We clean schools, clinics and sports halls for a group of public authorities, and buy by open tender. We need a self-propelled, battery-powered walk-behind floor scrubber that washes a floor and takes up the dirty water in one pass.

1. Quantity: 1,500 machines a year. We want a mid-priced machine with a long working life.
2. It must take the 510 mm disc brushes we stock. Their three-lug socket has a 77 mm bore through an 11.9 mm ledge, three notches 34 mm wide, and room 103 mm across under the ledge.
3. It carries 55 litres of clean solution, and can take all of it back as dirty water.
4. It drives itself at 3.5 km/h or more, and can be used on 10 % ramps with the clean tank full. It stays put there with the power off. A dead machine can be pushed.
5. It runs for 2 hours on a charge with brush, suction and drive all working, at 24 V and about 900 W. Our 24 V, 10 A chargers refill it within 12 hours, and it must not drive while plugged in.
6. It passes a 900 mm door opening and parks in a bay 1,500 mm long.
7. Mass with batteries and empty tanks is 190 kg at most, for our vans' tail lifts.
8. With brush and squeegee raised, it crosses door strips 15 mm high.
9. The operator's grip is 950 to 1,200 mm above the floor.
10. Use is indoors on wet floors with mild detergent. Electrical protection is IP24.
11. Filling, emptying, rinsing out debris, changing the brush and reaching the batteries need no tools.
12. One emergency stop cuts every drive.

---

**What the ramp and the water ask**

I specify 156 kg dry. Adding up the pieces gives nearer 171 kg, so I use that for loads: 226 kg with 55 litres.

- A 10 % ramp pulls with 226 × 9.81 × 0.0995 = 221 N. Rolling drag of 2 % adds 44 N.
- A blocked suction hose puts 12.5 kPa on the dirty tank. Over the 282 × 302 mm inside the lid's seal that is about 1.0 kN on the lid.
- The drive's peak push is 2 × 28 N m / 0.09 m = 622 N, which deck and squeegee meet at a wall.

**Placing 61 kg of battery**

The brush must lie ahead of the drive wheels, so the batteries balance it from behind. The full machine's centre of mass is estimated at 60 mm behind the axle and 361 mm high.

| Choice | Taken | Alternative, and why it loses |
|---|---|---|
| Battery position | Centred 163 mm behind the axle | Over the axle, the centre moves forward by 61 × 163 / 226 = 44 mm. With 16 mm left it tips at 2.5°; the ramp is 5.7° |
| Drive | Geared transaxle | A tilted brush that pulls the machine along gives no drive with the deck raised |
| Battery access | Dirty tank tilts sideways on hinges | A lift-off tank means carrying 28 kg; tilting takes about 28 × 9.81 × 240 / 475 = 139 N |
| Squeegee lift | Own hand lever | Coupled to the brush pedal, it would rise with the brush and leave the last water behind |

Two casters stand 235 mm behind the axle. The clean tank wraps round the battery well, and the dirty tank sits on top.

**A dirty tank that resists its own suction**

The dirty tank's wall is 8 mm, against 6 mm for the clean one. Four hollow columns, with a 44 mm bore at the waist, tie its floor to its deck at the corners of the mouth. Ribs stiffen the floor. Stress and creep at 12.5 kPa have yet to be worked out. Water falls from the inlet pipe into a basket; air leaves through a screen and past a ball float, which shuts the suction when the tank is full.

**Letting the brush follow the floor**

Two 312 mm arms and a parallel link carry the deck, so it stays level through its 55 mm drop. It rests on its own 19 kg, and has 15 mm more travel for bristle wear. The rim and splash skirt float 20 mm on the cover's flange, so they take no weight off the brush. A foot pedal raises the deck and snaps under a tooth; a sideways step frees it.

**Keeping the squeegee on the water in a turn**

The rear blade is 770 mm wide behind a 580 mm skirt. The squeegee trails from an upright pin and swings 30° each way. Its beam sits in slots open to the rear, so that a snag can pull it off. A hand lever lifts it by a Bowden cable and holds past dead centre.

**Torque and force at each axis**

| Axis | Needed | Available |
|---|---|---|
| Wheels, climbing | 265 N × 0.09 m = 23.9 N m | 29.3 N m rated, 56 peak |
| Wheels, parked | 221 N × 0.09 m = 19.9 N m | 1 N m brake × 25 = 25 N m |
| Brush | 186 N × 0.35 friction × 0.17 m = 11 N m | 30 N m rated |
| Deck lift | 186 N × 312 / 605 = 96 N at the pedal, and some more to pass the tooth | The operator's foot |
| Squeegee lift | About half the cable's pull at most, from a 130 mm lever on a 66 mm crank | The operator's hand |

**Pieces, materials and processes at 1,500 a year**

| Family | Material | Process | What it asks of the shape |
|---|---|---|---|
| Tanks, lid, console | HDPE | Rotational moulding | Draft, round corners, blind bosses for inserts; slots in what bolts on, as shrinkage scatters by 1 % |
| Chassis, back plate, caster plate | S235, 4, 3 and 8 mm | Laser, folding | Plain bends |
| Lift arms, pedal bar | S355, 6 mm | Laser, the bar also folded, then welded to tubes | Holes that locate the tubes |
| Squeegee beam, loop handle | Aluminium A356 | Gravity die casting | Draft, machined seats or threads |
| Deck cover | Aluminium 5052, 3 mm | Spinning | Round, with a turned-out flange |
| Wheel hubs | PA6-GF30 | Injection moulding | Even walls round a steel sleeve |
| Deck rim, electrics cover | PP, flame-retardant ABS | Injection moulding | Draft, even walls |
| Blades | Natural rubber, 3 and 4 mm | Die cutting | Flat strips |
| Hinge leaves | Aluminium 6063 | Extrusion, sawn | One constant section |

Bought parts include the transaxle with brake, brush gearmotor, vacuum motor, two 12 V 100 Ah batteries, casters, valves, latch and switches.

**Wires and hoses across moving joints**

The power electrics sit behind the back plate under a gasketed cover. An 80 A fuse on the battery post covers the 71 A drawn with all motors at their rating. Key and stop button are in series and feed the panel board and all coils but the brake's, which the traction controller feeds from behind the contactor, so either one cuts all drives and lets the brake fall in. The charger's plug opens the same circuit. The brush motor's leads run under the chassis in clips and hang in a bight to the deck. The console's loom hangs in a bight too, so the tank can tilt. A 38 mm ribbed hose joins squeegee to dirty tank, and a second one drains it.

**Building and servicing it**

The back plate goes onto the chassis with most of its electrics fitted. Lift frame, transaxle, casters with squeegee arms, deck and wheels follow. Then the clean tank is lowered on and bolted from below, and the batteries drop in. The dirty tank arrives complete with vacuum motor, lid and console, and is hinged on. Squeegee and brush come last.

In service the brush twists off by 45°, the basket lifts out through the mouth under the lid, and one toggle latch frees the empty tank, once the short suction hose's cuff is pulled off. Wing screws release the rear blade.

**Check against the brief**

| Target | Verdict |
|---|---|
| 1,500 a year, mid-priced | Processes suit the volume; not costed. Cost and working life (motor brushes, batteries) must be worked out before release |
| Stocked 510 mm brush | Met: neck 76 mm across and 12 mm high, lugs 24 mm wide and 100 mm across; the ledge has 0.1 mm of play, so the neck must be checked against its tolerance |
| 55 litres out and back | Estimated 55 and 56 litres; the spare litre leaves little for foam, to be tested |
| 3.5 km/h | Met at rated speed: 118 rpm × π × 0.18 m × 60 / 1,000 = 4.0 km/h |
| 10 % ramp, parked | Met by calculation, if both wheels grip; to be tested wet |
| 10 % ramp, climbing | Met by calculation with brush and squeegee raised, if both wheels grip; to be tested. A 300 W motor's 22 N m would do for short climbs only, so the transaxle has 400 W, for 22 × 400 / 300 = 29.3 N m at the same speed. That leaves (29.3 − 23.9) / 0.09 = 60 N for brush and squeegee drag, not yet worked out. It draws 16 × 400 / 300 = 21 A, hence the 25 A breaker. At the same length I take the motor as 90 × √(400 / 300) = 104 mm across, which leaves 54 mm above it under the chassis; the supplier's size is to be confirmed |
| 10 % ramp, stopping nose-down when full | Met by calculation for a normal stop: it tips above 9.81 × (60 / 361 − 0.1) = 0.65 m/s², so the controller's ramps are set to 0.4 m/s² and not to 1 m/s². That lengthens the stop from 4.0 km/h (1.11 m/s) to 1.11² / (2 × 0.4) = 1.5 m on the level. This stop, as the 60 mm behind the axle is an estimate, and an emergency stop, on the brake alone, both have to be tested nose-down |
| Pushed when dead | The brake has a hand release; the effort of pushing, which also turns gears and motor, is to be tested |
| 2 hours, 24 V, 900 W | 38 A × 2 h = 76 Ah from 100 Ah blocks; to be tested at that current. If 100 Ah is the usual 20-hour rating, only about 75 are there at 38 A, and fewer with age: blocks with more 2-hour capacity are needed |
| Recharge in 12 hours, no driving | 76 Ah / 10 A = 7.6 h plus losses, to be tested; the interlock is met |
| 900 mm door | Met: 808 mm over the squeegee's bumper wheels |
| 1,500 mm bay | Met: 1,326 mm parked, 1,373 mm as the squeegee lever swings |
| 190 kg | Met on the 171 kg estimate; to be weighed |
| 15 mm strips | Clearance met, with 24 mm under the front blade's ends; climbing on 75 mm casters to be tested. From a standstill, a square strip asks about 1,400 N × 0.050 m = 70 N m of the full machine's drive wheels, which have 56: it needs a run-up or more torque, and the buyer must tell us the strips' profile |
| Grip height | Met: 1,077 mm |
| IP24 | To be tested; the motors' orders must name it |
| No tools for daily tasks | Met |
| Emergency stop | Met |

Two weak spots stay open. The brush has no detent, so a sudden stop with the deck raised can shed it; the hub needs one. And the squeegee must be lifted before reversing: full push on one tip is 622 N × 0.371 m = 231 N m, or 2.4 kN where an arm meets its swing stop, which can bend the 6 mm arm. That calls for a stronger arm, or a switch on the lever that blocks reverse.

design.py (build123d, millimetres) builds the pieces and their assembly, and ends with product, the parts list, where each made piece names the folder of its shop programs. Its other words: bodies: what moves as one, the first standing still; joins: how the copies of a body hold; joints: a tree, each at 0 in the pose drawn; stops: copies that meet at the end of a range; loops: pins that close a linkage; couples: gears, screws, belts and cables; rolls: how it runs on the floor; springs: their two ends; cables: drawn only; order: each copy with the way it comes from, and how far; show: about six seconds of the product at work; along: threaded on before the wire is fixed; slings: cloth or cord fast to two bodies; limbs: a latch, tab or flap that bends as part of its piece; carries: the load of its use; yearly: how many are made in a year; spec: the ratings, loads, sizes and flows of such a product; drives: what moves each axis; tools: tool points with their payload. Part 1 of 5:

FILE: design.py
"""Self-propelled walk-behind floor scrubber. x runs from nose to handle with 0 at the main axle; -y is the operator's left."""
import functools
import math

from build123d import *


def sin(degrees):
    return math.sin(math.radians(degrees))


def cos(degrees):
    return math.cos(math.radians(degrees))


def tan(degrees):
    return math.tan(math.radians(degrees))


# ================================================================ sizes
SIDES = (-1, 1)  # left, right
UP, DOWN, FORE, AFT, LEFT, RIGHT = (0, 0, 1), (0, 0, -1), (-1, 0, 0), (1, 0, 0), (0, -1, 0), (0, 1, 0)

# Tanks and lid
WALL, RECOVERY_WALL = 6, 8  # the recovery tank bears the vacuum
EDGE_R, COVE_R = 9, 14  # outside edges and inside corners of the mouldings
GRIP_BAND = 2.8  # the undrafted length of a moulded press seat
SEAM = 6  # between tanks and lid; the hinge leaves lie in it
HALF_W, SHOULDER_Y, REAR_X = 235, 160, 497
# The crease along each side: x, z, then how far the shoulder stands beyond it, and the crown beyond the shoulder.
CREASE = [(-431, 120, 55, 6), (-422, 300, 55, 6), (-412, 500, 55, 6), (-406, 620, 54, 7), (-400, 680, 51, 7), (-376, 727, 46, 9), (-311, 772, 46, 11),
          (-235, 804, 50, 14), (-156, 828, 53, 15), (-50, 849, 54, 16), (88, 864, 53, 15), (325, 877, 48, 14), (560, 881, 44, 13)]
SEAM_Z, SEAM_KNEE_X, SEAM_SLOPE, SEAM_R = 533, -191, 41, 85
RIM_Z, BASE_Z = SEAM_Z - SEAM / 2, SEAM_Z + SEAM / 2  # top of the solution tank, underside of the recovery tank
BELLY_Z, SKIRT_Z = 188, 150
STERN = [(REAR_X, RIM_Z, 14), (491, 430, 600), (447, SKIRT_Z, 140)]
BAND_Y, BAND_Z = 247, 282
BAND_NOSE, BAND_BLEND = [(-496, 170), (-440, BAND_Y)], 20
RELIEF_FOOT = [(-297, 250), (-166, 397, 30), (128, 404, 20), (244, 317, 40), (520, 331)]  # top of the raised side panel
RELIEF_ROOT = [(-345, 250), (-193, 427, 30), (140, 444, 20), (260, 337, 40), (520, 349)]  # where its bevel runs into the side
POCKET_X, POCKET_Y, POCKET_Z = -400, 125, 575
NOSE_X, NOSE_Y, NOSE_FLARE, NOSE_LEAN, NOSE_BLEND = -505, 80, 36, 6.5, 12
FILL_X, FILL_LENGTH, FILL_WIDTH = -450, 162, 52
FILL_COVER_SIZE = (FILL_LENGTH + 22, FILL_WIDTH + 22)
BAY_Y, TUNNEL_X, TUNNEL_Z, CORE_DRAFT = 181, -458, 235, 2
# The batteries stand far aft, and the motor bay takes up the nose, so that the filled machine's weight stays well behind the axle
BATTERY, BATTERY_X, BATTERY_GAP = (330, 172, 220), 163, 2
WELL_COVE, WELL_Z, KERB_X = 6, 270, 375  # the coves round the well's floor locate the batteries
WELL_X, WELL_Y = [BATTERY_X + s * (BATTERY[0] / 2 + WELL_COVE + 3) for s in SIDES], BATTERY[1] + BATTERY_GAP + WELL_COVE
NOTCH_Y, NOTCH_Z, SHELF_X, SHELF_Z = 120, 445, -172, 450  # a notch in the kerb behind the well, and a shelf ahead of it
POST_XS, POST_Y, POST_Z, POST_R, POST_DRAFT = (60, 260), 87, (TUNNEL_Z + WELL_Z) / 2, 8, 10  # four hollow posts carry the well's floor and drain it
MOTOR_BAY = [(-412, 440), (-350, 575), (-290, 575), (-222, 500)]  # x, z of its roof
DRAW_LEAN, SHAFT_R = 7, 22  # the solution tank's mould opens up and forward; the exhaust shaft runs that way
MOULD_LEAN = DRAW_LEAN + CORE_DRAFT
LID_FRONT, LID_TOE, LID_HEEL = (-220, 910), (-134, 800), (327, 816)
LID_SLOPE = math.degrees(math.atan2(LID_HEEL[1] - LID_TOE[1], LID_HEEL[0] - LID_TOE[0]))
SCOOP_R, SCOOP_Z = 400, 878  # finger recess ahead of the lid
MOUTH_X, MOUTH = 100, (250, 270, 40)  # length, width, corner radius
# Four stout hollow columns at the mouth's corners tie the recovery tank's floor to its deck against the vacuum; plugs shut their tops
TIE_AT, TIE_R, TIE_WAIST, TIE_DRAFT = (160, 150), 22, 135, 1.5  # from the mouth's middle; radius of the waist, and its depth under the deck
# Ribs stiffen the tank's floor: three run up its slope, and one across behind the ties
RIB_W, RIB_DEPTH, RIB_DRAFT, SLOPE_RIB_AT, SLOPE_RIB_YS, SLOPE_RIB_L, FLOOR_RIB_X, FLOOR_RIB_L = 26, 22, 45, 155, (-120, 0, 120), 160, 380, 280
# The lid rests on two buffers. Its gasket stands in a recess, whose ceiling is domed against the vacuum
LID_BUFFER_AT, RECESS_LAP, RECESS_DEPTH, RECESS_DRAFT, DOME_D, DOME_H, GASKET_LEAN = (-195, 200), 34, 14, 15, 240, 35, 16
VENT_D, LID_VENT_X = 8, -195  # membrane vents let the hollow lid and the electrics breathe

# Vacuum, recovery and drain
VAC_X, VAC_Y, VAC_Z, VAC_POCKET_R, VAC_LOBE_R, VAC_DRAFT = 75, 10, 700, 102, 36, 3
VAC_LUG_R, VAC_LUG_ANGLES, VAC_LUG, VAC_GASKET, VAC_L = 82, (20, 140, 260), 12, 6, 157
VAC_GASKET_SIZE, SILENCER_SIZE = (110, 56, 8), (100, 58, 10)  # outside, bore, thickness; both sponges are squeezed by a quarter or more
HORN_END, EXHAUST_AT, EXHAUST_BEND, EXHAUST_DIP = -87, (-170, -52, -44), 35, 8  # from the motor; the hose ends so far down the shaft
VAC_COVER_LAP, VAC_COVER_T, VAC_LEAD_AT = 48, 2, (30, -70)
SHRINK_SLOT, BOLT_SLOT, M5_WASHER = (10, 6), (15, 9.5), 1  # what is screwed to a tank has slots that point to their middle, as the tank's shrinkage scatters by 1 %
VAC_COVER_HOLES = [*[(140 * cos(a), 140 * sin(a)) for a in (-110, -45, 45, 125)], *[(EXHAUST_AT[0] + 74 * cos(a), EXHAUST_AT[1] + 74 * sin(a)) for a in (110, 245)]]
PIPE_D, PIPE_WALL, CUFF_BORE = 38, 3, 36  # takes the cuffs of 38 hose, which stretch onto it
DUCT_Z, DUCT_H, DUCT_W, DUCT_SPAN, DUCT_WALL, DUCT_TURN = 762, 28, 66, 148, 2.5, -130
CAGE_R, CAGE_H, CAGE_DRAFT, SEAT_R, SEAT_H, FLOAT_D = 25.5, 130, 1, 16, 10, 44
CAGE_TOP_R, CAGE_BEAD, SCREEN_T = CAGE_R + DUCT_WALL + 0.3, 0.4, 0.5
INLET_Y, INLET_Z, INLET_X, SPOUT_D, STUB_OUT = 90, 765, 136, 30, 32
BASKET, BASKET_X, BASKET_T, BASKET_EYE_Z, BASKET_TOOTH, TOOTH_HOLE = (64, 76, 62), 182, 1, 52, (4, 2.5), 5
DRAIN_X, DRAIN_Y, DRAIN_LOOP_Z = 462, -62, 400
HOSE_X, HOSE_Y, HOSE_TOP, HOSE_D, HOSE_PITCH, CLIP_Z = 525, -186, 905, 44, 10, 645

# Hinges and stay
HINGE_Y, HINGE_XS = -240, (-48, 240)
LID_HINGE_Y, LID_HINGE_Z = 100, 938
LEAF_L, LEAF_W, LEAF_T = 38, 52, 5.6
TANK_HINGE, LID_HINGE = (18, 8, 6, 12), (12, 6, 4, 9)  # diameters of knuckle, pin, its groove and its clip
LEAF_GAPS = (0.8, 5)  # the first hinge of a pair locates; the second floats on a pin that is fast in one knuckle, as the mouldings' shrinkage scatters
LEAF_HOLES, TANK_LEAF_SCREW, LID_LEAF_SCREW = [s * 9.5 - (LEAF_L + LEAF_GAPS[0] / 2) / 2 for s in SIDES], 30, 36  # along the pin, and from it
TANK_OPEN, LID_OPEN = 85, 134.4
BUFFER_XS, BUFFER_Y = (-90, 410), 210
LATCH_X, LATCH_Z, LATCH_SCREW_DX, LATCH_PIN, KEEPER_Z, LATCH_OPEN = 360, 490, 20, 6, 568, 90  # on the right side
STAY_X, STAY_LOW_Y, STAY_HIGH_Y, STAY_W, STAY_T, STAY_BEND = -148, 130, 115, 25, 2, 24

# Console and handle
CONSOLE_R, CONSOLE_Y, CONSOLE_REAR, CONSOLE_BASE, CONSOLE_TOP = 16, 170, 640, 845, 1026
CONSOLE_WALL = 8
SPINE_T, SPINE_W, SPINE_Z, SPINE_BOLT_ZS, CLAMP_Z = 6, 120, (580, 925), (600, 740), (863, 950)  # the console stands on a steel plate
SLEEVE_D, SLEEVE_BORE = 20, 10.5  # bolts clamp its wall round steel sleeves
CONSOLE_X = REAR_X + SPINE_T
CONSOLE_CHEEK = [(CONSOLE_X, 77), (553, CONSOLE_Y), (623, CONSOLE_Y), (CONSOLE_REAR, 125)]  # x, y
CONSOLE_SHOULDER = [(105, CONSOLE_TOP), (CONSOLE_Y, 965)]  # y, z
CONSOLE_HIP = [(CONSOLE_Y, 898), (88, CONSOLE_BASE)]  # y, z
CONSOLE_FACE = [(545, CONSOLE_TOP), (CONSOLE_REAR, 925)]  # x, z
CONSOLE_LINE_Z, CONSOLE_LINE_DIP = 971, 30
CONSOLE_BOLT_Y, CONSOLE_BOLT_ZS, PLUG_D = 45, (874, 905), 20
LOOM_X, LOOM_Y, GROMMET_D = 540, -60, 20
LOOM_D, LOOM_RUN_Y, LOOM_CLIP_ZS, LOOM_BIGHT = 8, -135, (720, 595), (-160, 260)  # y, z: the loom hangs in a bight that lets the tank tilt
HANDLE_AT, HANDLE_LEAN = (480, 0, 1077), 37
HANDLE_T, HANDLE_D, HANDLE_FLARE, HANDLE_DRAFT, HANDLE_EDGE = 29, 35, 14, 2, 9
HANDLE_TOP_Y, HANDLE_ELBOW, HANDLE_END, HANDLE_SEAT = 92, -82, -215, -120
# The handle's bolts lean toward the panel's opening, so that a straight driver reaches them; they bear on taper washers
HANDLE_BOLT_ATS, BOLT_LEAN, BOLT_TURN, TAPER_D, TAPER_T = [(-162, -5), (-198, 2)], 12, 20, 25, 4.5
HANDLE_STOCK, HANDLE_SEAT_R, HANDLE_THREAD, M8_WASHER = 2, 9, 16, 1.6  # the seats are milled and tapped
PANEL_SIZE, PANEL_T, PANEL_OPENING, PANEL_SCREW = (208, 114, 12), 2, (172, 96, 10), (96, 38)
PANEL_GASKET_T, PANEL_GAP = 3, 2  # the inserts stand proud and set the squeeze
KEY_AT, STOP_AT, SPEED_AT, ROCKER_US, ROCKER_V = (-68, 22), (66, 12), (-68, -24), (-37.5, -12.5, 12.5, 37.5), -35
CONTROL_D, RUN_D, SEAL_T, SEAL_SQUEEZE, RUN_X, RUN_DOWN, ROCKER_CUT = 22, 16, 1.7, 0.3, 560, 11, (19.2, 12.9)
BOARD_AT, BOARD_SIZE, BOARD_T, BOARD_HOLE, STANDOFF = (-2, 12), (88, 64), 1.6, (39, 27), 12
LAMP_US, LAMP_V = (-12, 0, 12), 26  # battery lamps on the board
BOARD_PLUGS = {"loom": (-18, 16), "key": (-39, 14), "speed": (-39, 0), "left run": (-39, -14), "stop": (39, 10), "right run": (39, -10),
               "brush": (-24, -25), "vacuum": (-8, -25), "water": (8, -25), "reverse": (24, -25)}  # sockets on its back

# Chassis
STEEL, PLATE = 4, 6
CHASSIS_X, CHASSIS_Y, FOOT_X, FOOT_Y, FOOT_Z = (-195, 414), 155, (-50, 280), 190, 108
FOOT_BOLT_Y, AXLE_BOLT_X, CASTER_BOLT_DX = 173, 28, 20
TANK_BOLT_XS, TANK_BOLT_YS = (-85, 165), (-85, 0, 85)
P_CLIP_T, P_CLIP_REACH, LEAD_BUNDLE, HOSE_CLAMP_AT = 1, 20, 10, (60, 150)  # P-clips hold the motor leads and the water hose
CASTER_X, CASTER_Y, CASTER_D, CASTER_W, CASTER_TRAIL, CASTER_PLATE_T = 235, 70, 75, 38, 25, 8
CASTER_TOP, CASTER_HOLE = (85, 100, 4), (30, 40)  # the casters' top plates have holes on 60 x 80
CASTER_Z, CASTER_PLATE_X = FOOT_Z - CASTER_PLATE_T, (CASTER_X - 45, CASTER_X + 45)
BACK_X, BACK_T, BACK_Z, BACK_Y = 383, 3, (112, 519), CHASSIS_Y - STEEL
BACK_ARCH = [(105, BACK_Z[0]), (53, 133), (53, 152)]  # y, z: the squeegee's arms swing under it, and it centres them within 12 degrees as they rise
BACK_FACE = BACK_X + BACK_T
BACK_BOLT_X, BACK_BOLT_ZS = 402, (146, 204)
# The electrics' cover is a tub on a sponge gasket; its chin reaches down to the motor leads' holes. Steel sleeves set the gasket's squeeze.
BOX_X, BOX_Y, BOX_Z, BOX_CHIN, BOX_LIP, BOX_T, BOX_DRAFT = 437, 141, (287, 515), (-25, 177), 18, 3, 2
BOX_GASKET_T, BOX_GAP, BOX_SLEEVE_D, SEAL_GRIP = 3, 2, 11, 0.6  # the screws' heads bear on the sleeves; the rubber seals are squeezed by so much

# Wheels
WHEEL_R, WHEEL_W, WHEEL_Y, RIM_R = 90, 50, 200, 69
WEB_Z, WEB, SPOKES, SPOKE_Z, HUB_L, CAP_R, CAP_SEAT_R, CAP_Z = 32, 3.5, 5, 45, 40, 28, 24, 46
DISH_R, DISH_W = 47, (7, 17)  # the pockets between the spokes: where they start, and their half widths
HUB_SLEEVE_D = 32  # a knurled steel sleeve takes the key and the end bolt's clamp
SHAFT_D, END_WASHER, KEY_W, KEY_L, KEYWAY_TO = 20, 3.5, 6, 22, 12.8  # DIN 6885 key 6 x 6
TRACTION_AT, TRACTION_D, TRACTION_BOX, BRAKE_D, BRAKE_Y = (90, 125), 104, (131, 165), 76, (-138, -105)
TRACTION_LEAD_Y = TANK_BOLT_YS[0] + P_CLIP_REACH

# Pivots: an ISO 7379 shoulder screw of 10 in an acetal bush
PIVOT_D, PIVOT_L, BUSH_D, BUSH_PLAY, BUSH_FLANGE, BUSH_FLANGE_R, M8_CLEAR = 10, 10, 14, 0.5, 3, 10, 8.4

# Deck
DECK_X, DECK_Z, DECK_T, DECK_R, DECK_DEPTH, DECK_CORNER, DECK_DRAFT = -390, 147, 3, 267, 52, 10, 1.5
DECK_PILOT_D, GEARBOX_PCR, NOZZLE_Y = 60, 48, 78
WALL_ROLLER_AT, WALL_ROLLER_R = (18, 246), 50  # it stands 6 beyond the skirt
SOLENOID_SCREW_DX = 14
DECK_SLOT_R, DECK_SLOT_W, DECK_SLOT_ANGLES = (74, 128), 6, range(110, 251, 10)
DECK_RIM_R, DECK_RIM_Z, DECK_RIM_WALL, SKIRT_END = 287.5, (-73, -32), 3.5, -90
FLANGE_R, RIM_BORE_R, RIM_FLOAT = 277, 270, 20  # rim and skirt hang loose on the cover's flange, and the floor lifts them as the bristles bend and wear
PAD_SIZE, PAD_BOLT_DX, PAD_BOLT_Y = (96, 42, 10), 30, 111
BRUSH_R, BRUSH_CLEAR = 255, 55
HUB_STEPS, HUB_BOSS_R, HUB_FLANGE_R, HUB_NECK_R, HUB_LUG_R = (-8, -22, -28, -40, -46), 22, 52, 38, 50
HUB_RECESS_R, HUB_RECESS_Z, LUG_W, LUG_TWIST = 17, -38, 24, 45
BUMPER_R, BUMPER_H = 40, 19.6

# Deck lift
LIFT_X, LIFT_Z, LINK_RISE, DECK_PIVOT_X, DECK_DROP, OVERTRAVEL = -40, 175, 40, -352, 70, 0.5
LIFT_ARM = LIFT_X - DECK_PIVOT_X
LIFT_ANGLE, WORK_ANGLE = [math.degrees(math.asin(drop / LIFT_ARM)) for drop in (DECK_DROP, BRUSH_CLEAR)]  # to the stop, and until the brush stands on the floor
ARM_Y = CHASSIS_Y - STEEL - BUSH_FLANGE  # outer face of the arms
BRACKET_Y = ARM_Y - PLATE - BUSH_FLANGE
TUBE_AT, BRACE_AT, TUBE_D, TUBE_WALL = (0, 183), (-215, LIFT_Z), 30, 2.5  # two cross tubes make the arms a stiff frame
PEDAL_Y, PEDAL_TOP, PEDAL_DEPTH, TREAD_AT, TREAD, TREAD_TAB = 124, 132, 32, (565, 220), (70, 60), 40
PEDAL_BEND_X, PEDAL_OFFSET, PEDAL_BEND, PEDAL_RISER, PEDAL_NECK = 422, 39, 45, 21, (168, 194)  # the bar is cranked outward round the suction hose's swing, and its neck passes over the lifted squeegee's knob
PEDAL_HEEL = FOOT_Z + (CASTER_PLATE_X[1] - LIFT_X) * tan(OVERTRAVEL)
# The bar is its own spring: a tooth in the back plate's slot cams it aside as it is trodden down, and it snaps in under the tooth. The foot frees it to the right.
PEDAL_SLOT_Y, GATE_TOOTH, PEDAL_ROOT, PEDAL_SIDE = (PEDAL_Y - 5, PEDAL_Y + 13), (3, 22), 30, 1.25

# Squeegee
FRONT_SEAT, REAR_SEAT = (-129, 607), (12, 518)  # x of the centre, radius
BEAM_Y, BEAM_Z, BEAM_TOP, BEAM_WALL, BEAM_LIP, BEAM_DRAFT = 380, (22, 52), 58, 8, 5, 1
BOSS_Z, BOSS_D = 62, 20
SPIGOT_X, SPIGOT_TOP = 504, 100
MOUNT_AT, TIP_AT, ROLLER_FOOT, ROLLER_SCREW_X, ROLLER_X, ROLLER_RISE, ROLLER_D = (494, 94), (366, 364), (468, 215), 451.5, 526, 20, 40
FRONT_BLADE_T, REAR_BLADE_T, STRAP_T = 3, 4, 2
FRONT_SPAN, REAR_SPAN = 38.5, 48  # degrees to each side
FRONT_SCREWS, REAR_SCREWS, BLADE_SCREW_Z = (-28, -16, -5, 5, 16, 28), (-36, -19, -6, 6, 19, 36), 37
NOTCH_ANGLES, NOTCH = (-30, -18, -6, 6, 18, 30), (5, 8)
SWING_X, SWING, BLOCK_X, BLOCK_Y, HORN_REACH = 255, 30, (214, 271), 16, 95  # horns on the caster plate stop the swing
SWING_PIN_D, SWING_PIN_L, SWING_PLAY, SWING_BUSH_D, SWING_FLANGE = 16, 30, 0.4, 18, 1  # ISO 7379 shoulder screw in two plain bushes
PITCH_WASHER = 2.5  # exchanged for shims until the blades bend evenly from tip to tip
BLOCK_Z = (FOOT_Z + PITCH_WASHER + SWING_FLANGE, FOOT_Z + PITCH_WASHER + SWING_PIN_L - SWING_FLANGE - SWING_PLAY)
TRAIL_X, TRAIL_Z, SQUEEGEE_UP = 227, 126, 11  # lifts the middle by 60 and the tips by 27
EAR_Y, CARRIER_X, CARRIER_Z, ARM_FOOT, ARM_TAB, ARM_BACK_Z = BLOCK_Y + BUSH_FLANGE, 390, BOSS_Z + PLATE, (410, 458), (422, 446), 104
TAB_X, TAB_Y, TAB_Z, HOOK_IN, HOOK_D = 301, 32, 58, 9, 6  # the springs hook into holes so far from the edges
SPRING_Y, SPRING_D, SPRING_WIRE, SPRING_COILS, SPRING_FREE = 22, 16, 2, 25, 75
SPRING_FROM, SPRING_TO = (TAB_X + 1, TAB_Z + 4), (CARRIER_X - 1, BOSS_Z + PLATE / 2)
# The lever stands on a post at the operator's right hand, and lifts the squeegee at its middle by a Bowden cable
ROPE_X, EYE_H, ROPE_D, SHEATH_D, LEVER_AT, LEVER_L, LEVER_W, LEVER_STOP_R = 412, 11, 3, 7, (550, 740), 130, 26, 36
LEVER_BOLT_ATS = [(426, 495), (464, 495), (445, 420)]  # x, z in the solution tank's right cheek
CRANK_R, CRANK_LEAD, LEVER_UP = 66, 20, 140  # the crank ends 20 degrees past its top, where the squeegee's weight holds it
CABLE_STOP, CABLE_H, CABLE_SCREW, ADJUSTER_Z = (36, 36, 40), 28, (-25, 9), (-32, 12)  # length, width and height of the cable's two stops; its height over them
CABLE_DROP, CABLE_AIM, CABLE_Z = 182, 8, 195  # the upper stop under the lever's pivot, and its lean; the lower stop on the back plate

SUMP_X, SUMP_Y, LEVEL_Z, BOSS_HOLE, G12 = 300, 212, 488, 26, 20.955  # G1/2 pipe thread
VALVE_Z, FILTER_X = 124, 247
BARB_D, WATER_HOSE_D = 10, 14
POLE_AT, POLE_D, POLE_H, LUG_Z, FUSE_L = (135, -50), 18, 14, 8, 45
# On the back plate, under the cover: y, z, and half the distance between the two screws.
CONTACTOR_AT, FUSE_AT, CONTROLLER_AT, BUSBAR_AT, CHARGE_AT = (75, 448, 36), (-103, 345, 30), (-20, 347, 58), (-35, 446, 40), (8, 404, 32)
RELAY_ATS, BREAKER_ATS, SOCKET_AT = [(-83, 275, 20), (-59, 405, 20)], [(83, z, 26) for z in (386, 356, 326)], (-100, 430, 36)
UNIT_FOOT, UNIT_H, BUTTON_D, SOCKET_D, BOOT_HOLE, SOCKET_HOLE, BOX_VENT_AT = 4, 38, 8, 22, 14, 26, (-109, 244)
PLUG_ATS = [(45, 484, 24), (-75, 484, 24)]  # on its front, in the kerb's notch: batteries, vacuum motor
STUD_D, CLINCH_D = 5, 8.7  # holes for self-clinching studs M5 and nuts M6
LEAD_HOLES = [(-62, 214), (-92, 214), (-1, 476), (-30, 476)]  # y, z: seals for the leads of deck, transaxle, batteries and vacuum motor
# The leads in each seal: y and z from its middle, and diameter.
MOTOR_LEADS, BATTERY_LEADS, VACUUM_LEADS = [(-3.2, 1.5, 4.5), (3.2, 1.5, 4.5), (0, -3.5, 4)], [(0, 4, 7), (0, -4, 7)], [(0, 3, 4.5), (0, -3, 4.5)]
INSERT_PITS, PIT_ROOM, KNURL = {5: (8, 11), 8: (12, 16)}, 1.5, 0.5  # thread: diameter and depth of the blind hole; room under its insert
PANEL_INSERT = (6, PANEL_GAP + CONSOLE_WALL)  # diameter, length


# ================================================================ helpers
def outline(*corners):
    """A flat face through corners (u, v) or (u, v, radius)."""
    if sum(a[0] * b[1] - a[1] * b[0] for a, b in zip(corners, (*corners[1:], corners[0]))) < 0:
        corners = corners[::-1]
    points, edges, ends = [Vector(*c[:2]) for c in corners], [], []
    for k, (corner, p) in enumerate(zip(corners, points)):
        a, b = (points[k - 1] - p).normalized(), (points[(k + 1) % len(points)] - p).normalized()
        r, half = corner[2] if len(corner) > 2 else 0, a.get_angle(b) / 2
        ends.append((p + a * (r / tan(half)), p + b * (r / tan(half)), p + (a + b).normalized() * (r / sin(half) - r) if r else None))
    for k, (start, end, middle) in enumerate(ends):
        if (start - ends[k - 1][1]).length > 1e-6:
            edges.append(Edge.make_line(ends[k - 1][1], start))
        if middle is not None:
            edges.append(Edge.make_three_point_arc(start, middle, end))
    return Face(Wire(edges))


def both_sides(*half):
    """Corners (u, v, ...) followed by their mirror images about v = 0."""
    return [*half, *[(c[0], -c[1], *c[2:]) for c in half[::-1]]]


def inset(face, by, kind=Kind.ARC):
    return Face(face.outer_wire().offset_2d(-by, kind=kind)) if by else face


def folded(points, t, inside=1):
    """Section of sheet t thick that lies to the left of the points, with inside radii of so many thicknesses."""
    p, r = [Vector(*q) for q in points], inside * t
    lefts = [Vector(0, 0, 1).cross((b - a).normalized()) for a, b in zip(p, p[1:])]
    near, far = [], []
    for k, q in enumerate(p):
        a, b = lefts[max(k - 1, 0)], lefts[min(k, len(lefts) - 1)]
        other, turn = q + (a + b) * (t / (1 + a.dot(b))), a.cross(b).Z
        radii = (0, 0) if abs(turn) < 1e-9 else (r + t, r) if turn > 0 else (r, r + t)
        near.append((q.X, q.Y, radii[0]))
        far.append((other.X, other.Y, radii[1]))
    return outline(*near, *far[::-1])


def across(face, y0, y1):
    """A side view (x, z) drawn out from y0 to y1."""
    return Solid.extrude(Plane.XZ.offset(-y0) * face, (0, y1 - y0, 0))


def lengthwise(face, x0, x1):
    """A rear view (y, z) drawn out from x0 to x1."""
    return Solid.extrude(Plane.YZ.offset(x0) * face, (x1 - x0, 0, 0))


def upright(face, z0, z1):
    """A plan (x, y) drawn up from z0 to z1."""
    return Solid.extrude(Plane.XY.offset(z0) * face, (0, 0, z1 - z0))


def turned(*corners):
    """Corners (r, z) revolved about z."""
    return Solid.revolve(Plane.XZ * outline(*corners), 360, Axis.Z)


def rod(d, start, end):
    start, end = Vector(start), Vector(end)
    return Solid.make_cylinder(d / 2, (end - start).length, Plane(start, z_dir=end - start))


def block(xs, ys, zs):
    return Solid.make_box(xs[1] - xs[0], ys[1] - ys[0], zs[1] - zs[0], Plane((xs[0], ys[0], zs[0])))


def hexagon(flats, z0, z1):
    return upright(outline(*[(flats / 2 / cos(30) * cos(a), flats / 2 / cos(30) * sin(a)) for a in range(0, 360, 60)]), z0, z1)


def rounded(length, width, r):
    return outline(*both_sides((-length / 2, width / 2, r), (length / 2, width / 2, r)))


def at(x, y, z, way=UP, x_dir=None):
    """A place whose z axis points the given way."""
    return Location(Plane((x, y, z), x_dir=x_dir, z_dir=way))


def sunk(places, by):
    return [place * Pos(0, 0, -by) for place in places]


def bores(places, d, depth):
    """Tools for holes that start just above each place and go down its z axis."""
    return [place * rod(d, (0, 0, 1), (0, 0, -depth)) for place in places]


def countersinks(places, d, head):
    return [place * turned((0, 2), (head / 2 + 2, 2), (d / 2, (d - head) / 2), (0, (d - head) / 2)) for place in places]


def blind(place, d, depth):
    """A tapped hole, with its tap drill three pitches deeper."""
    pitch = {6: 1, 8: 1.25}[d]
    r, floor = (d - pitch) / 2, -depth - 3 * pitch
    return place * turned((0, 2), (d / 2, 2), (d / 2, -depth), (r, -depth), (r, floor), (0, floor - r * tan(31)))


def sharp_edges(solid, *tools):
    """The sharp edges of a solid that lie on the skins of the tools."""
    faces, skins = {}, [tool.shell() for tool in tools]
    for face in solid.faces():
        for edge in face.edges():
            faces.setdefault(edge, []).append(face)
    sharp = [e for e, (a, *b) in faces.items() if b and e.length > 1e-3 and a.normal_at(e @ 0.5).get_angle(b[0].normal_at(e @ 0.5)) > 12]
    return [e for e in sharp if any(skin.distance_to(e @ 0.5) < 1e-3 for skin in skins)]


def egg(r, lobe, lobe_r):
    """The hull of a circle about the origin and a smaller one about the point lobe."""
    way = math.degrees(math.atan2(lobe[1], lobe[0]))
    spread = math.degrees(math.acos((r - lobe_r) / math.hypot(*lobe)))
    big, small = [[Vector(*centre) + Vector(cos(way + a), sin(way + a)) * radius for a in (-spread, middle, spread)] for centre, radius, middle in (((0, 0), r, 180), (lobe, lobe_r, 0))]
    return Face(Wire([Edge.make_three_point_arc(*small), Edge.make_line(small[2], big[2]), Edge.make_three_point_arc(*big[::-1]), Edge.make_line(big[0], small[0])]))


def face_through(a, b):
    """The plane through two points (u, v) as its middle and its normal, which points to the left of a to b."""
    (u0, v0), (u1, v1) = a, b
    length = math.dist(a, b)
    return ((u0 + u1) / 2, (v0 + v1) / 2), ((v0 - v1) / length, (u1 - u0) / length)


# ================================================================ places
DECK = Pos(DECK_X, 0, DECK_Z)
WHEELS = [at(0, s * WHEEL_Y, WHEEL_R, (0, s, 0), AFT) for s in SIDES]
CASTERS = [Pos(CASTER_X, s * CASTER_Y, CASTER_Z) for s in SIDES]
VACUUM = Pos(VAC_X, VAC_Y, VAC_Z)
EXHAUST_X, EXHAUST_Y = VAC_X + EXHAUST_AT[0], VAC_Y + EXHAUST_AT[1]
DUCT = Pos(VAC_X, VAC_Y, DUCT_Z) * Rot(0, 0, DUCT_TURN)
CAGE = DUCT * Pos(0, DUCT_SPAN, 0)
MOUTH_AT = Pos(MOUTH_X, 0, LID_TOE[1] + (MOUTH_X - LID_TOE[0]) * tan(LID_SLOPE)) * Rot(0, -LID_SLOPE, 0) * Pos(0, 0, -SEAM / 2)
LID_FACE = MOUTH_AT * at(0, 0, SEAM, DOWN, AFT)
LID_VENT = LID_FACE * Pos(LID_VENT_X, 0, 0)
TIES = [Pos((MOUTH_AT * Pos(s * TIE_AT[0], t * TIE_AT[1], 0)).position) for s in SIDES for t in SIDES]
SLOPE = at(SEAM_KNEE_X + SEAM / 2 * tan(SEAM_SLOPE / 2), 0, BASE_Z, (-sin(SEAM_SLOPE), 0, -cos(SEAM_SLOPE)), (-cos(SEAM_SLOPE), 0, sin(SEAM_SLOPE)))
RIBS = [*[(SLOPE * Pos(SLOPE_RIB_AT, y, 0), SLOPE_RIB_L) for y in SLOPE_RIB_YS], (at(FLOOR_RIB_X, 0, BASE_Z, DOWN, RIGHT), FLOOR_RIB_L)]
HANDLE = at(*HANDLE_AT, (cos(HANDLE_LEAN), 0, sin(HANDLE_LEAN)), RIGHT)
FACE_MID, FACE_WAY = face_through(*CONSOLE_FACE)
PANEL = at(FACE_MID[0], 0, FACE_MID[1], (FACE_WAY[0], 0, FACE_WAY[1]), RIGHT)
PANEL_TOP = PANEL * Pos(0, 0, PANEL_GAP + PANEL_T)
BOARD = PANEL_TOP * Pos(*BOARD_AT, -STANDOFF - BOARD_T)
SHOULDER_MID, SHOULDER_WAY = face_through(*CONSOLE_SHOULDER)
RUN_BUTTONS = [at(RUN_X, s * (SHOULDER_MID[0] + RUN_DOWN * SHOULDER_WAY[1]), SHOULDER_MID[1] - RUN_DOWN * SHOULDER_WAY[0], (0, s * SHOULDER_WAY[0], SHOULDER_WAY[1]), AFT) for s in SIDES]

# A hinge's x axis is its pin, and its leaves point along y; the second leaf is the first turned over.
TANK_HINGES = [Pos(x, HINGE_Y, SEAM_Z) for x in HINGE_XS]
LID_HINGES = [at(LID_HEEL[0], s * LID_HINGE_Y, LID_HINGE_Z, FORE, RIGHT) for s in SIDES]
TURN_OVER = Rot(0, 180, 0)
SIDE_VIEW = Rot(90, 0, 0)  # stands a flat piece up in side view, its thickness toward -y
ON_REAR = at(0, 0, 0, AFT, RIGHT)  # stands a flat piece up in rear view, its thickness toward +x


def leaves(hinges, turn=Location()):
    """The first hinge takes a push along the pins on its knuckles and a pull on its pin; the second has its knuckles the other way round, and apart."""
    return [hinge * turn * Pos(k * (LEAF_L + LEAF_GAPS[k] / 2), 0, 0) for k, hinge in enumerate(hinges)]


def leaf_screws(places, v):
    return [place * Pos(u, v, LEAF_T - SEAM / 2) for place in places for u in LEAF_HOLES]


TANK_LEAVES, LID_LEAVES = [leaves(hinges) + leaves(hinges, TURN_OVER) for hinges in (TANK_HINGES, LID_HINGES)]
LOWER_LEAF_SCREWS, UPPER_LEAF_SCREWS = leaf_screws(TANK_LEAVES[:2], TANK_LEAF_SCREW), leaf_screws(TANK_LEAVES[2:], TANK_LEAF_SCREW)
STEP_LEAF_SCREWS, LID_LEAF_SCREWS = leaf_screws(LID_LEAVES[:2], LID_LEAF_SCREW), leaf_screws(LID_LEAVES[2:], LID_LEAF_SCREW)
LATCH, KEEPER = [at(LATCH_X, HALF_W, z, RIGHT, FORE) for z in (LATCH_Z, KEEPER_Z)]
LATCH_SCREWS = [place * Pos(s * LATCH_SCREW_DX, 0, 2) for place in (LATCH, KEEPER) for s in SIDES]
BUFFERS = [at(x, BUFFER_Y, RIM_Z) for x in BUFFER_XS]
LID_BUFFERS = [MOUTH_AT * Pos(LID_BUFFER_AT[0], s * LID_BUFFER_AT[1], 0) for s in SIDES]
STAY_ENDS = [at(STAY_X, STAY_LOW_Y, SHELF_Z), at(STAY_X, STAY_HIGH_Y, BASE_Z, DOWN)]
STAY_SCREWS = sunk(STAY_ENDS, -STAY_T - M8_WASHER)
VACUUM_WASHERS = [at(VAC_X + VAC_LUG_R * cos(a), VAC_Y + VAC_LUG_R * sin(a), VAC_Z - VAC_LUG, DOWN) for a in VAC_LUG_ANGLES]
VACUUM_SCREWS = sunk(VACUUM_WASHERS, -M5_WASHER)
COVER_SCREWS = [at(VAC_X + x, VAC_Y + y, BASE_Z - VAC_COVER_T, DOWN) for x, y in VAC_COVER_HOLES]
CLIP_SCREWS = [at(REAR_X + 2, y, z, AFT, UP) for y, z in ((HOSE_Y, CLIP_Z), *[(LOOM_RUN_Y + 12, z) for z in LOOM_CLIP_ZS])]
TANK_HOLES = [at(x, y, TUNNEL_Z - STEEL, DOWN, FORE) for x in TANK_BOLT_XS for y in TANK_BOLT_YS]
LEAD_CLIPS = [TANK_HOLES[k] for k in (1, 3, 4)]
TANK_WASHERS = [hole * Pos(0, 0, P_CLIP_T * (hole in LEAD_CLIPS)) for hole in TANK_HOLES]
TANK_BOLTS = sunk(TANK_WASHERS, -M8_WASHER)
WELL_POSTS = [at(x, s * POST_Y, POST_Z) for x in POST_XS for s in SIDES]
SPINE_HOLES = [at(CONSOLE_X, s * CONSOLE_BOLT_Y, z, AFT) for z in (*CONSOLE_BOLT_ZS, *SPINE_BOLT_ZS) for s in SIDES]
CONSOLE_SLEEVES, SPINE_WASHERS = SPINE_HOLES[:4], SPINE_HOLES[4:]
SPINE_BOLTS = sunk(SPINE_WASHERS, -M8_WASHER)
CONSOLE_BOLTS = sunk(CONSOLE_SLEEVES, -CONSOLE_WALL - STEEL)
CONSOLE_PLUGS = [at(CONSOLE_REAR, s * CONSOLE_BOLT_Y, z, AFT) for z in CONSOLE_BOLT_ZS for s in SIDES]
HANDLE_SEATS = [at(s * CONSOLE_Y, v, n, (-s, 0, 0), (0, sin(BOLT_TURN), cos(BOLT_TURN))) for s in SIDES for v, n in HANDLE_BOLT_ATS]
HANDLE_HOLES = [seat * Pos(-CONSOLE_WALL / 2 * tan(BOLT_LEAN), 0, 0) * Rot(0, BOLT_LEAN, 0) for seat in HANDLE_SEATS]
HANDLE_SLEEVES = [HANDLE * seat for seat in HANDLE_SEATS]
TAPER_WASHERS = sunk(HANDLE_SLEEVES, -CONSOLE_WALL)
TAPER_FACE = Pos(0, 0, TAPER_T) * Rot(0, BOLT_LEAN, 0) * Pos((TAPER_T + CONSOLE_WALL / 2) * sin(BOLT_LEAN), 0, 0)
HANDLE_BOLTS = [place * TAPER_FACE for place in TAPER_WASHERS]
PANEL_HOLES = [(s * PANEL_SCREW[0], t * PANEL_SCREW[1]) for s in SIDES for t in SIDES]
PANEL_SCREWS = [PANEL_TOP * Pos(*hole, 0) for hole in PANEL_HOLES]
BOARD_HOLES = [(s * BOARD_HOLE[0], t * BOARD_HOLE[1]) for s in SIDES for t in SIDES]
LAMPS = [(BOARD_AT[0] + u, BOARD_AT[1] + LAMP_V) for u in LAMP_US]
LEVER_POST = Pos(0, BAY_Y, TUNNEL_Z) * Rot(CORE_DRAFT, 0, 0) * Pos(0, 0, -TUNNEL_Z) * SIDE_VIEW  # it leans with the cheek's draft
LEVER_POST_WASHERS = [LEVER_POST * Pos(*hole, PLATE) for hole in LEVER_BOLT_ATS]
LEVER_POST_BOLTS = sunk(LEVER_POST_WASHERS, -M8_WASHER)

SOLUTION_M5 = [*sunk(LOWER_LEAF_SCREWS, LEAF_T), *BUFFERS, *sunk(LATCH_SCREWS[:2], 2)]
SOLUTION_M8 = [*sunk(TANK_HOLES, STEEL), STAY_ENDS[0], *sunk(LEVER_POST_WASHERS, PLATE)]
RECOVERY_M5 = [*sunk(UPPER_LEAF_SCREWS + STEP_LEAF_SCREWS, LEAF_T), *sunk(VACUUM_WASHERS, VAC_LUG), *sunk(COVER_SCREWS + CLIP_SCREWS + LATCH_SCREWS[2:], 2), *LID_BUFFERS]
RECOVERY_M8 = [*sunk(SPINE_HOLES, SPINE_T), STAY_ENDS[1]]
CONSOLE_M5 = sunk(PANEL_SCREWS, PANEL_T)
LID_M5 = sunk(LID_LEAF_SCREWS, LEAF_T)
STERN_WAY = face_through(STERN[0][:2], STERN[1][:2])[1]
WATER_BOSSES = [*[at(SUMP_X, s * SUMP_Y, SKIRT_Z, DOWN, AFT) for s in SIDES],
                at(REAR_X + (RIM_Z - LEVEL_Z) * STERN_WAY[1] / STERN_WAY[0], 206, LEVEL_Z, (STERN_WAY[0], 0, STERN_WAY[1]), (STERN_WAY[1], 0, -STERN_WAY[0]))]
PIPE_HOLES = [at(REAR_X, INLET_Y, INLET_Z, AFT), at(DRAIN_X, DRAIN_Y, BASE_Z, DOWN), at(VAC_X, VAC_Y, VAC_Z, DOWN)]

AXLE_BOLTS = [at(t * AXLE_BOLT_X, s * FOOT_BOLT_Y, FOOT_Z + STEEL) for s in SIDES for t in SIDES]
CASTER_PLATE_BOLTS = [at(CASTER_X + t * CASTER_BOLT_DX, s * FOOT_BOLT_Y, FOOT_Z + STEEL) for s in SIDES for t in SIDES]
CASTER_SCREWS = [caster * at(s * CASTER_HOLE[0], t * CASTER_HOLE[1], -CASTER_TOP[2], DOWN) for caster in CASTERS for s in SIDES for t in SIDES]
BACK_BOLTS = [at(BACK_BOLT_X, s * CHASSIS_Y, z, (0, s, 0)) for s in SIDES for z in BACK_BOLT_ZS]
BOX = Pos(BACK_FACE + BOX_GAP, 0, 0) * ON_REAR
BOX_CORNERS = [(-BOX_Y, BOX_CHIN[1]), BOX_CHIN, (BOX_CHIN[0], BOX_Z[0]), (BOX_Y, BOX_Z[0]), (BOX_Y, BOX_Z[1]), (-BOX_Y, BOX_Z[1])]
BOX_INWARD = [(1, 1), (-1, 1), (-1, 1), (-1, 1), (-1, -1), (1, -1)]
BOX_HOLES = [(y + u * BOX_LIP / 2, z + v * BOX_LIP / 2) for (y, z), (u, v) in zip(BOX_CORNERS, BOX_INWARD)]
BOX_HOLES += [tuple((a + b) / 2 for a, b in zip(BOX_HOLES[k - 1], BOX_HOLES[k])) for k in (3, 4, 5)] + [(BOX_HOLES[0][0], z) for z in (BOX_HOLES[2][1], sum(BOX_Z) / 2)]
BOX_SCREWS = [BOX * Pos(*hole, BOX_T) for hole in BOX_HOLES]
BREAKER_BOOTS, SOCKET_SEALS, (BOX_VENT,) = [[at(BOX_X, y, z, AFT) for y, z, *_ in units] for units in (BREAKER_ATS, (SOCKET_AT, CHARGE_AT), [BOX_VENT_AT])]
# A cable stop's x axis runs along the bare rope: up to the lever, and down to the squeegee.
LEVER_ON_POST = at(*LEVER_AT, 0, DOWN, RIGHT)
STOP_ON_POST = LEVER_ON_POST * Pos(-CABLE_DROP, 0, 0) * Rot(0, 0, CABLE_AIM)
CABLE_STOPS = [LEVER_POST * STOP_ON_POST, at(BACK_FACE, 0, CABLE_Z, AFT, DOWN)]
CABLE_STOP_HOLES, CABLE_WAY = [Pos(CABLE_SCREW[0], s * CABLE_SCREW[1], STEEL) for s in SIDES], at(0, 0, CABLE_H, AFT)
CABLE_STOP_SCREWS = [stop * hole for stop in CABLE_STOPS for hole in CABLE_STOP_HOLES]
ADJUSTERS = [stop * CABLE_WAY for stop in CABLE_STOPS]
ADJUSTER_NUTS = [place * side for place in ADJUSTERS for side in (Location(), at(0, 0, -STEEL, DOWN))]
PLUG_SCREWS = [at(BACK_X - UNIT_FOOT, y + s * half, z, FORE) for y, z, half in PLUG_ATS for s in SIDES]
BACK_NUTS = [place * at(0, 0, -grip - BACK_T, DOWN) for places, grip in ((BACK_BOLTS, STEEL), (BOX_SCREWS, BOX_T + BOX_GAP), (PLUG_SCREWS, UNIT_FOOT), (CABLE_STOP_SCREWS[2:], STEEL)) for place in places]
LEAD_SEALS = [at(BACK_FACE, y, z, AFT, RIGHT) for y, z in LEAD_HOLES]
HOSE_CLAMP = at(HOSE_CLAMP_AT[0], -CHASSIS_Y, HOSE_CLAMP_AT[1], LEFT, FORE)

# A pivot's place is where its screw's shoulder seats, and points to the head.
ARM_PIVOTS = [at(LIFT_X, s * ARM_Y, LIFT_Z, (0, s, 0)) for s in SIDES]
LINK_PIVOT = [at(LIFT_X, -ARM_Y, LIFT_Z + LINK_RISE, LEFT)]
DECK_PIVOTS = [*[at(DECK_PIVOT_X, s * BRACKET_Y, LIFT_Z, (0, s, 0)) for s in SIDES], at(DECK_PIVOT_X, -BRACKET_Y, LIFT_Z + LINK_RISE, LEFT)]
LEVER_PIVOT = LEVER_POST * LEVER_ON_POST
TRAIL_PIVOTS = [at(TRAIL_X, s * BLOCK_Y, TRAIL_Z, (0, s, 0)) for s in SIDES]
SWING_PIVOT = at(SWING_X, 0, FOOT_Z + PITCH_WASHER)
SWING_BUSHES = [at(SWING_X, 0, z, way) for z, way in zip(BLOCK_Z, (DOWN, UP))]
PIVOTS = ARM_PIVOTS + LINK_PIVOT + DECK_PIVOTS + [LEVER_PIVOT] + TRAIL_PIVOTS
PIVOT_NUTS = [place * at(0, 0, -grip, DOWN) for places, grip in ((ARM_PIVOTS + LINK_PIVOT, PLATE), (DECK_PIVOTS, STEEL), ([LEVER_PIVOT], PLATE)) for place in places]
LEVER = LEVER_PIVOT * Pos(0, 0, BUSH_FLANGE) * Rot(0, 0, LEVER_UP)
CRANK = (CRANK_R * cos(CRANK_LEAD), -CRANK_R * sin(CRANK_LEAD))
STOPS_ON_POST = [LEVER_ON_POST * Rot(0, 0, angle) * Pos(LEVER_STOP_R, side * (LEVER_W + 13) / 2, 0) for angle, side in ((LEVER_UP, 1), (-CRANK_LEAD, -1))]  # M8 heads; squeegee down, up
LEVER_STOPS = [LEVER_POST * place for place in STOPS_ON_POST]

DECK_BRACKETS = [Pos(DECK_PIVOT_X, s * BRACKET_Y, DECK_Z) * Rot(0, 0, 90 - 90 * s) for s in SIDES]
PAD_HOLES = [(t * PAD_BOLT_DX, PAD_BOLT_Y - BRACKET_Y) for t in SIDES]
PAD_BOLTS = [bracket * Pos(*hole, PAD_SIZE[2] + STEEL) for bracket in DECK_BRACKETS for hole in PAD_HOLES]
GEARBOX_HOLES = [(GEARBOX_PCR * cos(a), GEARBOX_PCR * sin(a)) for a in range(45, 360, 90)]
DECK_HOLES = [(DECK_PIVOT_X - DECK_X + t * PAD_BOLT_DX, s * PAD_BOLT_Y) for s in SIDES for t in SIDES]
DECK_DRILLED = [(GEARBOX_HOLES + DECK_HOLES, 9), ([WALL_ROLLER_AT], M8_CLEAR), ([(0, -NOZZLE_Y)], 12.5), ([(s * SOLENOID_SCREW_DX, -NOZZLE_Y) for s in SIDES], 4.5)]
SOLENOID = DECK * Pos(0, -NOZZLE_Y, 0)
SOLENOID_SCREWS = [SOLENOID * at(s * SOLENOID_SCREW_DX, 0, -DECK_T, DOWN) for s in SIDES]
GEARBOX_BOLTS = [DECK * at(*hole, -DECK_T, DOWN) for hole in GEARBOX_HOLES]
DECK_NUTS = [DECK * at(*hole, -DECK_T, DOWN) for hole in (*DECK_HOLES, WALL_ROLLER_AT)]
SHAFT_ENDS = [*[wheel * Pos(0, 0, HUB_L) for wheel in WHEELS], DECK * at(0, 0, HUB_RECESS_Z, DOWN)]
SHAFT_KEYS = [*[wheel * Pos(0, 0, HUB_L / 2) for wheel in WHEELS], DECK * Pos(0, 0, (HUB_STEPS[0] + HUB_RECESS_Z) / 2)]
BUMPERS = [DECK * Pos(*WALL_ROLLER_AT, 0), *[Pos(TIP_AT[0], s * TIP_AT[1], BOSS_Z) for s in SIDES]]


def on_seat(seat, angles, out):
    """Places round a blade's seat, so far off its radius, that point away from the beam."""
    way = 1 if seat is REAR_SEAT else -1
    r = seat[1] + way * out
    return [at(seat[0] + r * cos(a), r * sin(a), BLADE_SCREW_Z, (way * cos(a), way * sin(a), 0), UP) for a in angles]


BLADE_SCREWS, WING_SCREWS = on_seat(FRONT_SEAT, FRONT_SCREWS, FRONT_BLADE_T + STRAP_T), on_seat(REAR_SEAT, REAR_SCREWS, REAR_BLADE_T + STRAP_T)
KNOB_HOLES = [Pos(x, s * y, BOSS_Z) for x, y in (MOUNT_AT, ROLLER_FOOT) for s in SIDES]
STAR_KNOBS = sunk(KNOB_HOLES[:2], -PLATE) + sunk(KNOB_HOLES[2:], -STEEL)
ROLLER_SCREWS = [Pos(ROLLER_SCREW_X, s * ROLLER_FOOT[1], BOSS_Z + STEEL) for s in SIDES]
ROLLERS = [Pos(ROLLER_X, s * ROLLER_FOOT[1], 0) for s in SIDES]
ROLLER_Z = BOSS_Z + ROLLER_RISE
ROPE_EYES = [at(ROPE_X, 0, CARRIER_Z, UP, AFT), LEVER * Pos(*CRANK, PLATE) * Rot(0, 0, -LEVER_UP)]
TAB_HOLES = [at(TAB_X, s * SPRING_Y, TAB_Z + HOOK_IN, AFT) for s in SIDES]
SPRING_WAY = Vector(SPRING_TO[0] - SPRING_FROM[0], 0, SPRING_TO[1] - SPRING_FROM[1])
SPRING_L = SPRING_WAY.length
SPRINGS = [at(SPRING_FROM[0], s * SPRING_Y, SPRING_FROM[1], SPRING_WAY, RIGHT) for s in SIDES]

BATTERIES = [Pos(BATTERY_X, s * (BATTERY[1] + BATTERY_GAP) / 2, WELL_Z) * Rot(0, 0, 90 + 90 * s) for s in SIDES]
POLES = [place * Pos(s * POLE_AT[0], POLE_AT[1], BATTERY[2]) * Rot(0, 0, 90) for place in BATTERIES for s in SIDES]  # left front and rear, right rear (plus) and front; x points inward
POWER_UNITS = [CONTACTOR_AT, FUSE_AT, CONTROLLER_AT, *RELAY_ATS, BUSBAR_AT, SOCKET_AT, CHARGE_AT, *BREAKER_ATS]


def on_back(unit):
    """A unit's place on the back plate. Its x axis runs to the right; the loom's socket and the fuses stand on end."""
    y, z, _ = unit
    return at(BACK_X, y, z, FORE, RIGHT) if unit in PLUG_ATS else at(BACK_FACE, y, z, AFT, UP if unit in (SOCKET_AT, FUSE_AT) else RIGHT)


UNIT_HOLES = [on_back(unit) * Pos(s * unit[2], 0, 0) for unit in POWER_UNITS for s in SIDES]


# ================================================================ the skin: w = 0 gives the outside, w = WALL the room inside
@functools.cache
def hull(w):
    """Flat sides, a bevelled shoulder and a crowned back, from the nose over the top."""
    steps = [0]
    for a, b in zip(CREASE, CREASE[1:]):
        steps.append(steps[-1] + math.dist(a[:2], b[:2]))
    crease = Edge.make_spline([Vector(x, 0, z) for x, z, *_ in CREASE], parameters=steps)
    normals = [crease.tangent_at(Vector(x, 0, z)).cross(Vector(0, 1, 0)) for x, z, *_ in CREASE]

    def section(y, rise):
        points = [Vector(x, y, z) + n * rise(math.degrees(math.atan2(shoulder, HALF_W - SHOULDER_Y)), shoulder, crown) for (x, z, shoulder, crown), n in zip(CREASE, normals)]
        heel = Vector(points[-1].X, y, points[0].Z)
        return Wire([Edge.make_spline(points, parameters=steps), Edge.make_line(points[-1], heel), Edge.make_line(heel, points[0])])

    side = [section(s * (HALF_W - w), lambda bevel, shoulder, crown: -w * (1 - sin(bevel)) / cos(bevel)) for s in SIDES]
    ridge = [section(s * (SHOULDER_Y - w / 3), lambda bevel, shoulder, crown: shoulder - w * (1 - sin(bevel) / 3) / cos(bevel)) for s in SIDES]
    back = Solid.make_loft([ridge[0], section(0, lambda bevel, shoulder, crown: shoulder + crown - w), ridge[1]])
    flanks = [Solid.make_loft(pair, ruled=True) for pair in zip(side, ridge)]
    skin = [f for part in (back, *flanks) for f in part.faces() if f.bounding_box().size.Y > 1 or abs(f.center().Y) > SHOULDER_Y + 1]
    return Solid(Shell(skin)).fix()


def seam_line(shift):
    """The seam between the tanks, from ahead of the nose to its knee, moved up by shift."""
    x, z = SEAM_KNEE_X + shift * tan(SEAM_SLOPE / 2), SEAM_Z + shift
    return [(x - 400, z + 400 * tan(SEAM_SLOPE)), (x, z, SEAM_R - shift)]


def band(w):
    """The bumper band, which steps up into a raised panel on each side."""
    plan, knee = outline(*both_sides(*BAND_NOSE, (540, BAND_Y))), BAND_Z - w * 0.35
    levels = [Pos(0, 0, z) * inset(plan, by, Kind.INTERSECTION) for z, by in ((125, w), (knee, w), (knee + 40, w + 32))]
    bumper = Solid.make_loft([level.fillet_2d(BAND_BLEND - w, [v for v in level.vertices() if v.X < 0]).outer_wire() for level in levels], ruled=True)
    rims = [(y - w, inset(outline(*line, (520, 200), (line[0][0], 200)), w / 4, Kind.INTERSECTION).outer_wire()) for y, line in ((BAND_Y, RELIEF_FOOT), (HALF_W - 1, RELIEF_ROOT))]
    return [bumper, *[Solid.make_loft([Plane.XZ.offset(s * y) * rim for y, rim in rims], ruled=True) for s in SIDES]]


def nosed_hull(w):
    """With the bulge under the fill pocket, which leans forward, blends into the front and fades out above the band."""
    plan = inset(outline(*both_sides((NOSE_X, NOSE_Y, 20), (NOSE_X + 60, NOSE_Y + NOSE_FLARE), (NOSE_X + 90, NOSE_Y + NOSE_FLARE))), w)
    nose = Solid.extrude(Pos(-20 * tan(NOSE_LEAN), 0, POCKET_Z + 20) * plan, (300 * tan(NOSE_LEAN), 0, -300))
    body, skins = hull(w).fuse(nose).solid(), (hull(w).shell(), nose.shell())
    return body.fillet(NOSE_BLEND + w, [e for e in body.edges() if (e @ 0.5).Z < POCKET_Z and all(skin.distance_to(e @ 0.5) < 0.01 for skin in skins)])


def core(view, w, half_width, z, flare, cove):
    """A core of the mould, made larger by w: a side view between two drafted walls, half_width from the middle at height z; it widens upward if flare is 1, and downward if it is -1."""
    walls = outline(*[(y, level) for level, y in both_sides(*[(level, half_width + w + flare * (level - z) * tan(CORE_DRAFT)) for level in (50, 700)])])
    tool = (across(inset(view, -w), -250, 250) & lengthwise(walls, -700, 700)).solid()
    return tool.fillet(cove + w, [e for e in tool.edges() if e.bounding_box().size.Y < 50 and 101 < (e @ 0.5).Z < 619 and (e @ 0.5).X < 599])


def bays(w):
    """Chassis tunnel, motor bay and rear bay: one hollow that runs under the tank"""
    r, (front, *_, rear) = COVE_R + 3, MOTOR_BAY
    view = outline((TUNNEL_X, 100), (TUNNEL_X, TUNNEL_Z, r), (front[0], TUNNEL_Z, r), *[(*corner, 30) for corner in MOTOR_BAY],
                   (rear[0] + (rear[1] - TUNNEL_Z) * tan(MOULD_LEAN), TUNNEL_Z, r), (KERB_X, TUNNEL_Z, r), (KERB_X, 620), (600, 620), (600, 100))
    return core(view, w, BAY_Y, TUNNEL_Z, -1, COVE_R)


def battery_well(w):
    """With the shelf ahead of it"""
    lean, r = tan(MOULD_LEAN), WELL_COVE + 2
    view = outline((WELL_X[1], 620), (WELL_X[1], WELL_Z, r), (WELL_X[0], WELL_Z, r), (WELL_X[0] - (SHELF_Z - WELL_Z) * lean, SHELF_Z, 12), (SHELF_X, SHELF_Z, r), (SHELF_X - (620 - SHELF_Z) * lean, 620))
    return core(view, w, WELL_Y, WELL_Z, 1, WELL_COVE)


def notch_view(w):
    top = NOTCH_Y + (620 - NOTCH_Z) * tan(POST_DRAFT)
    return inset(outline((-top, 620), (-NOTCH_Y, NOTCH_Z, 20), (NOTCH_Y, NOTCH_Z, 20), (top, 620)), -w)


def shaft_centre(z):
    return EXHAUST_X + (SHELF_Z - z) * tan(DRAW_LEAN), EXHAUST_Y, z
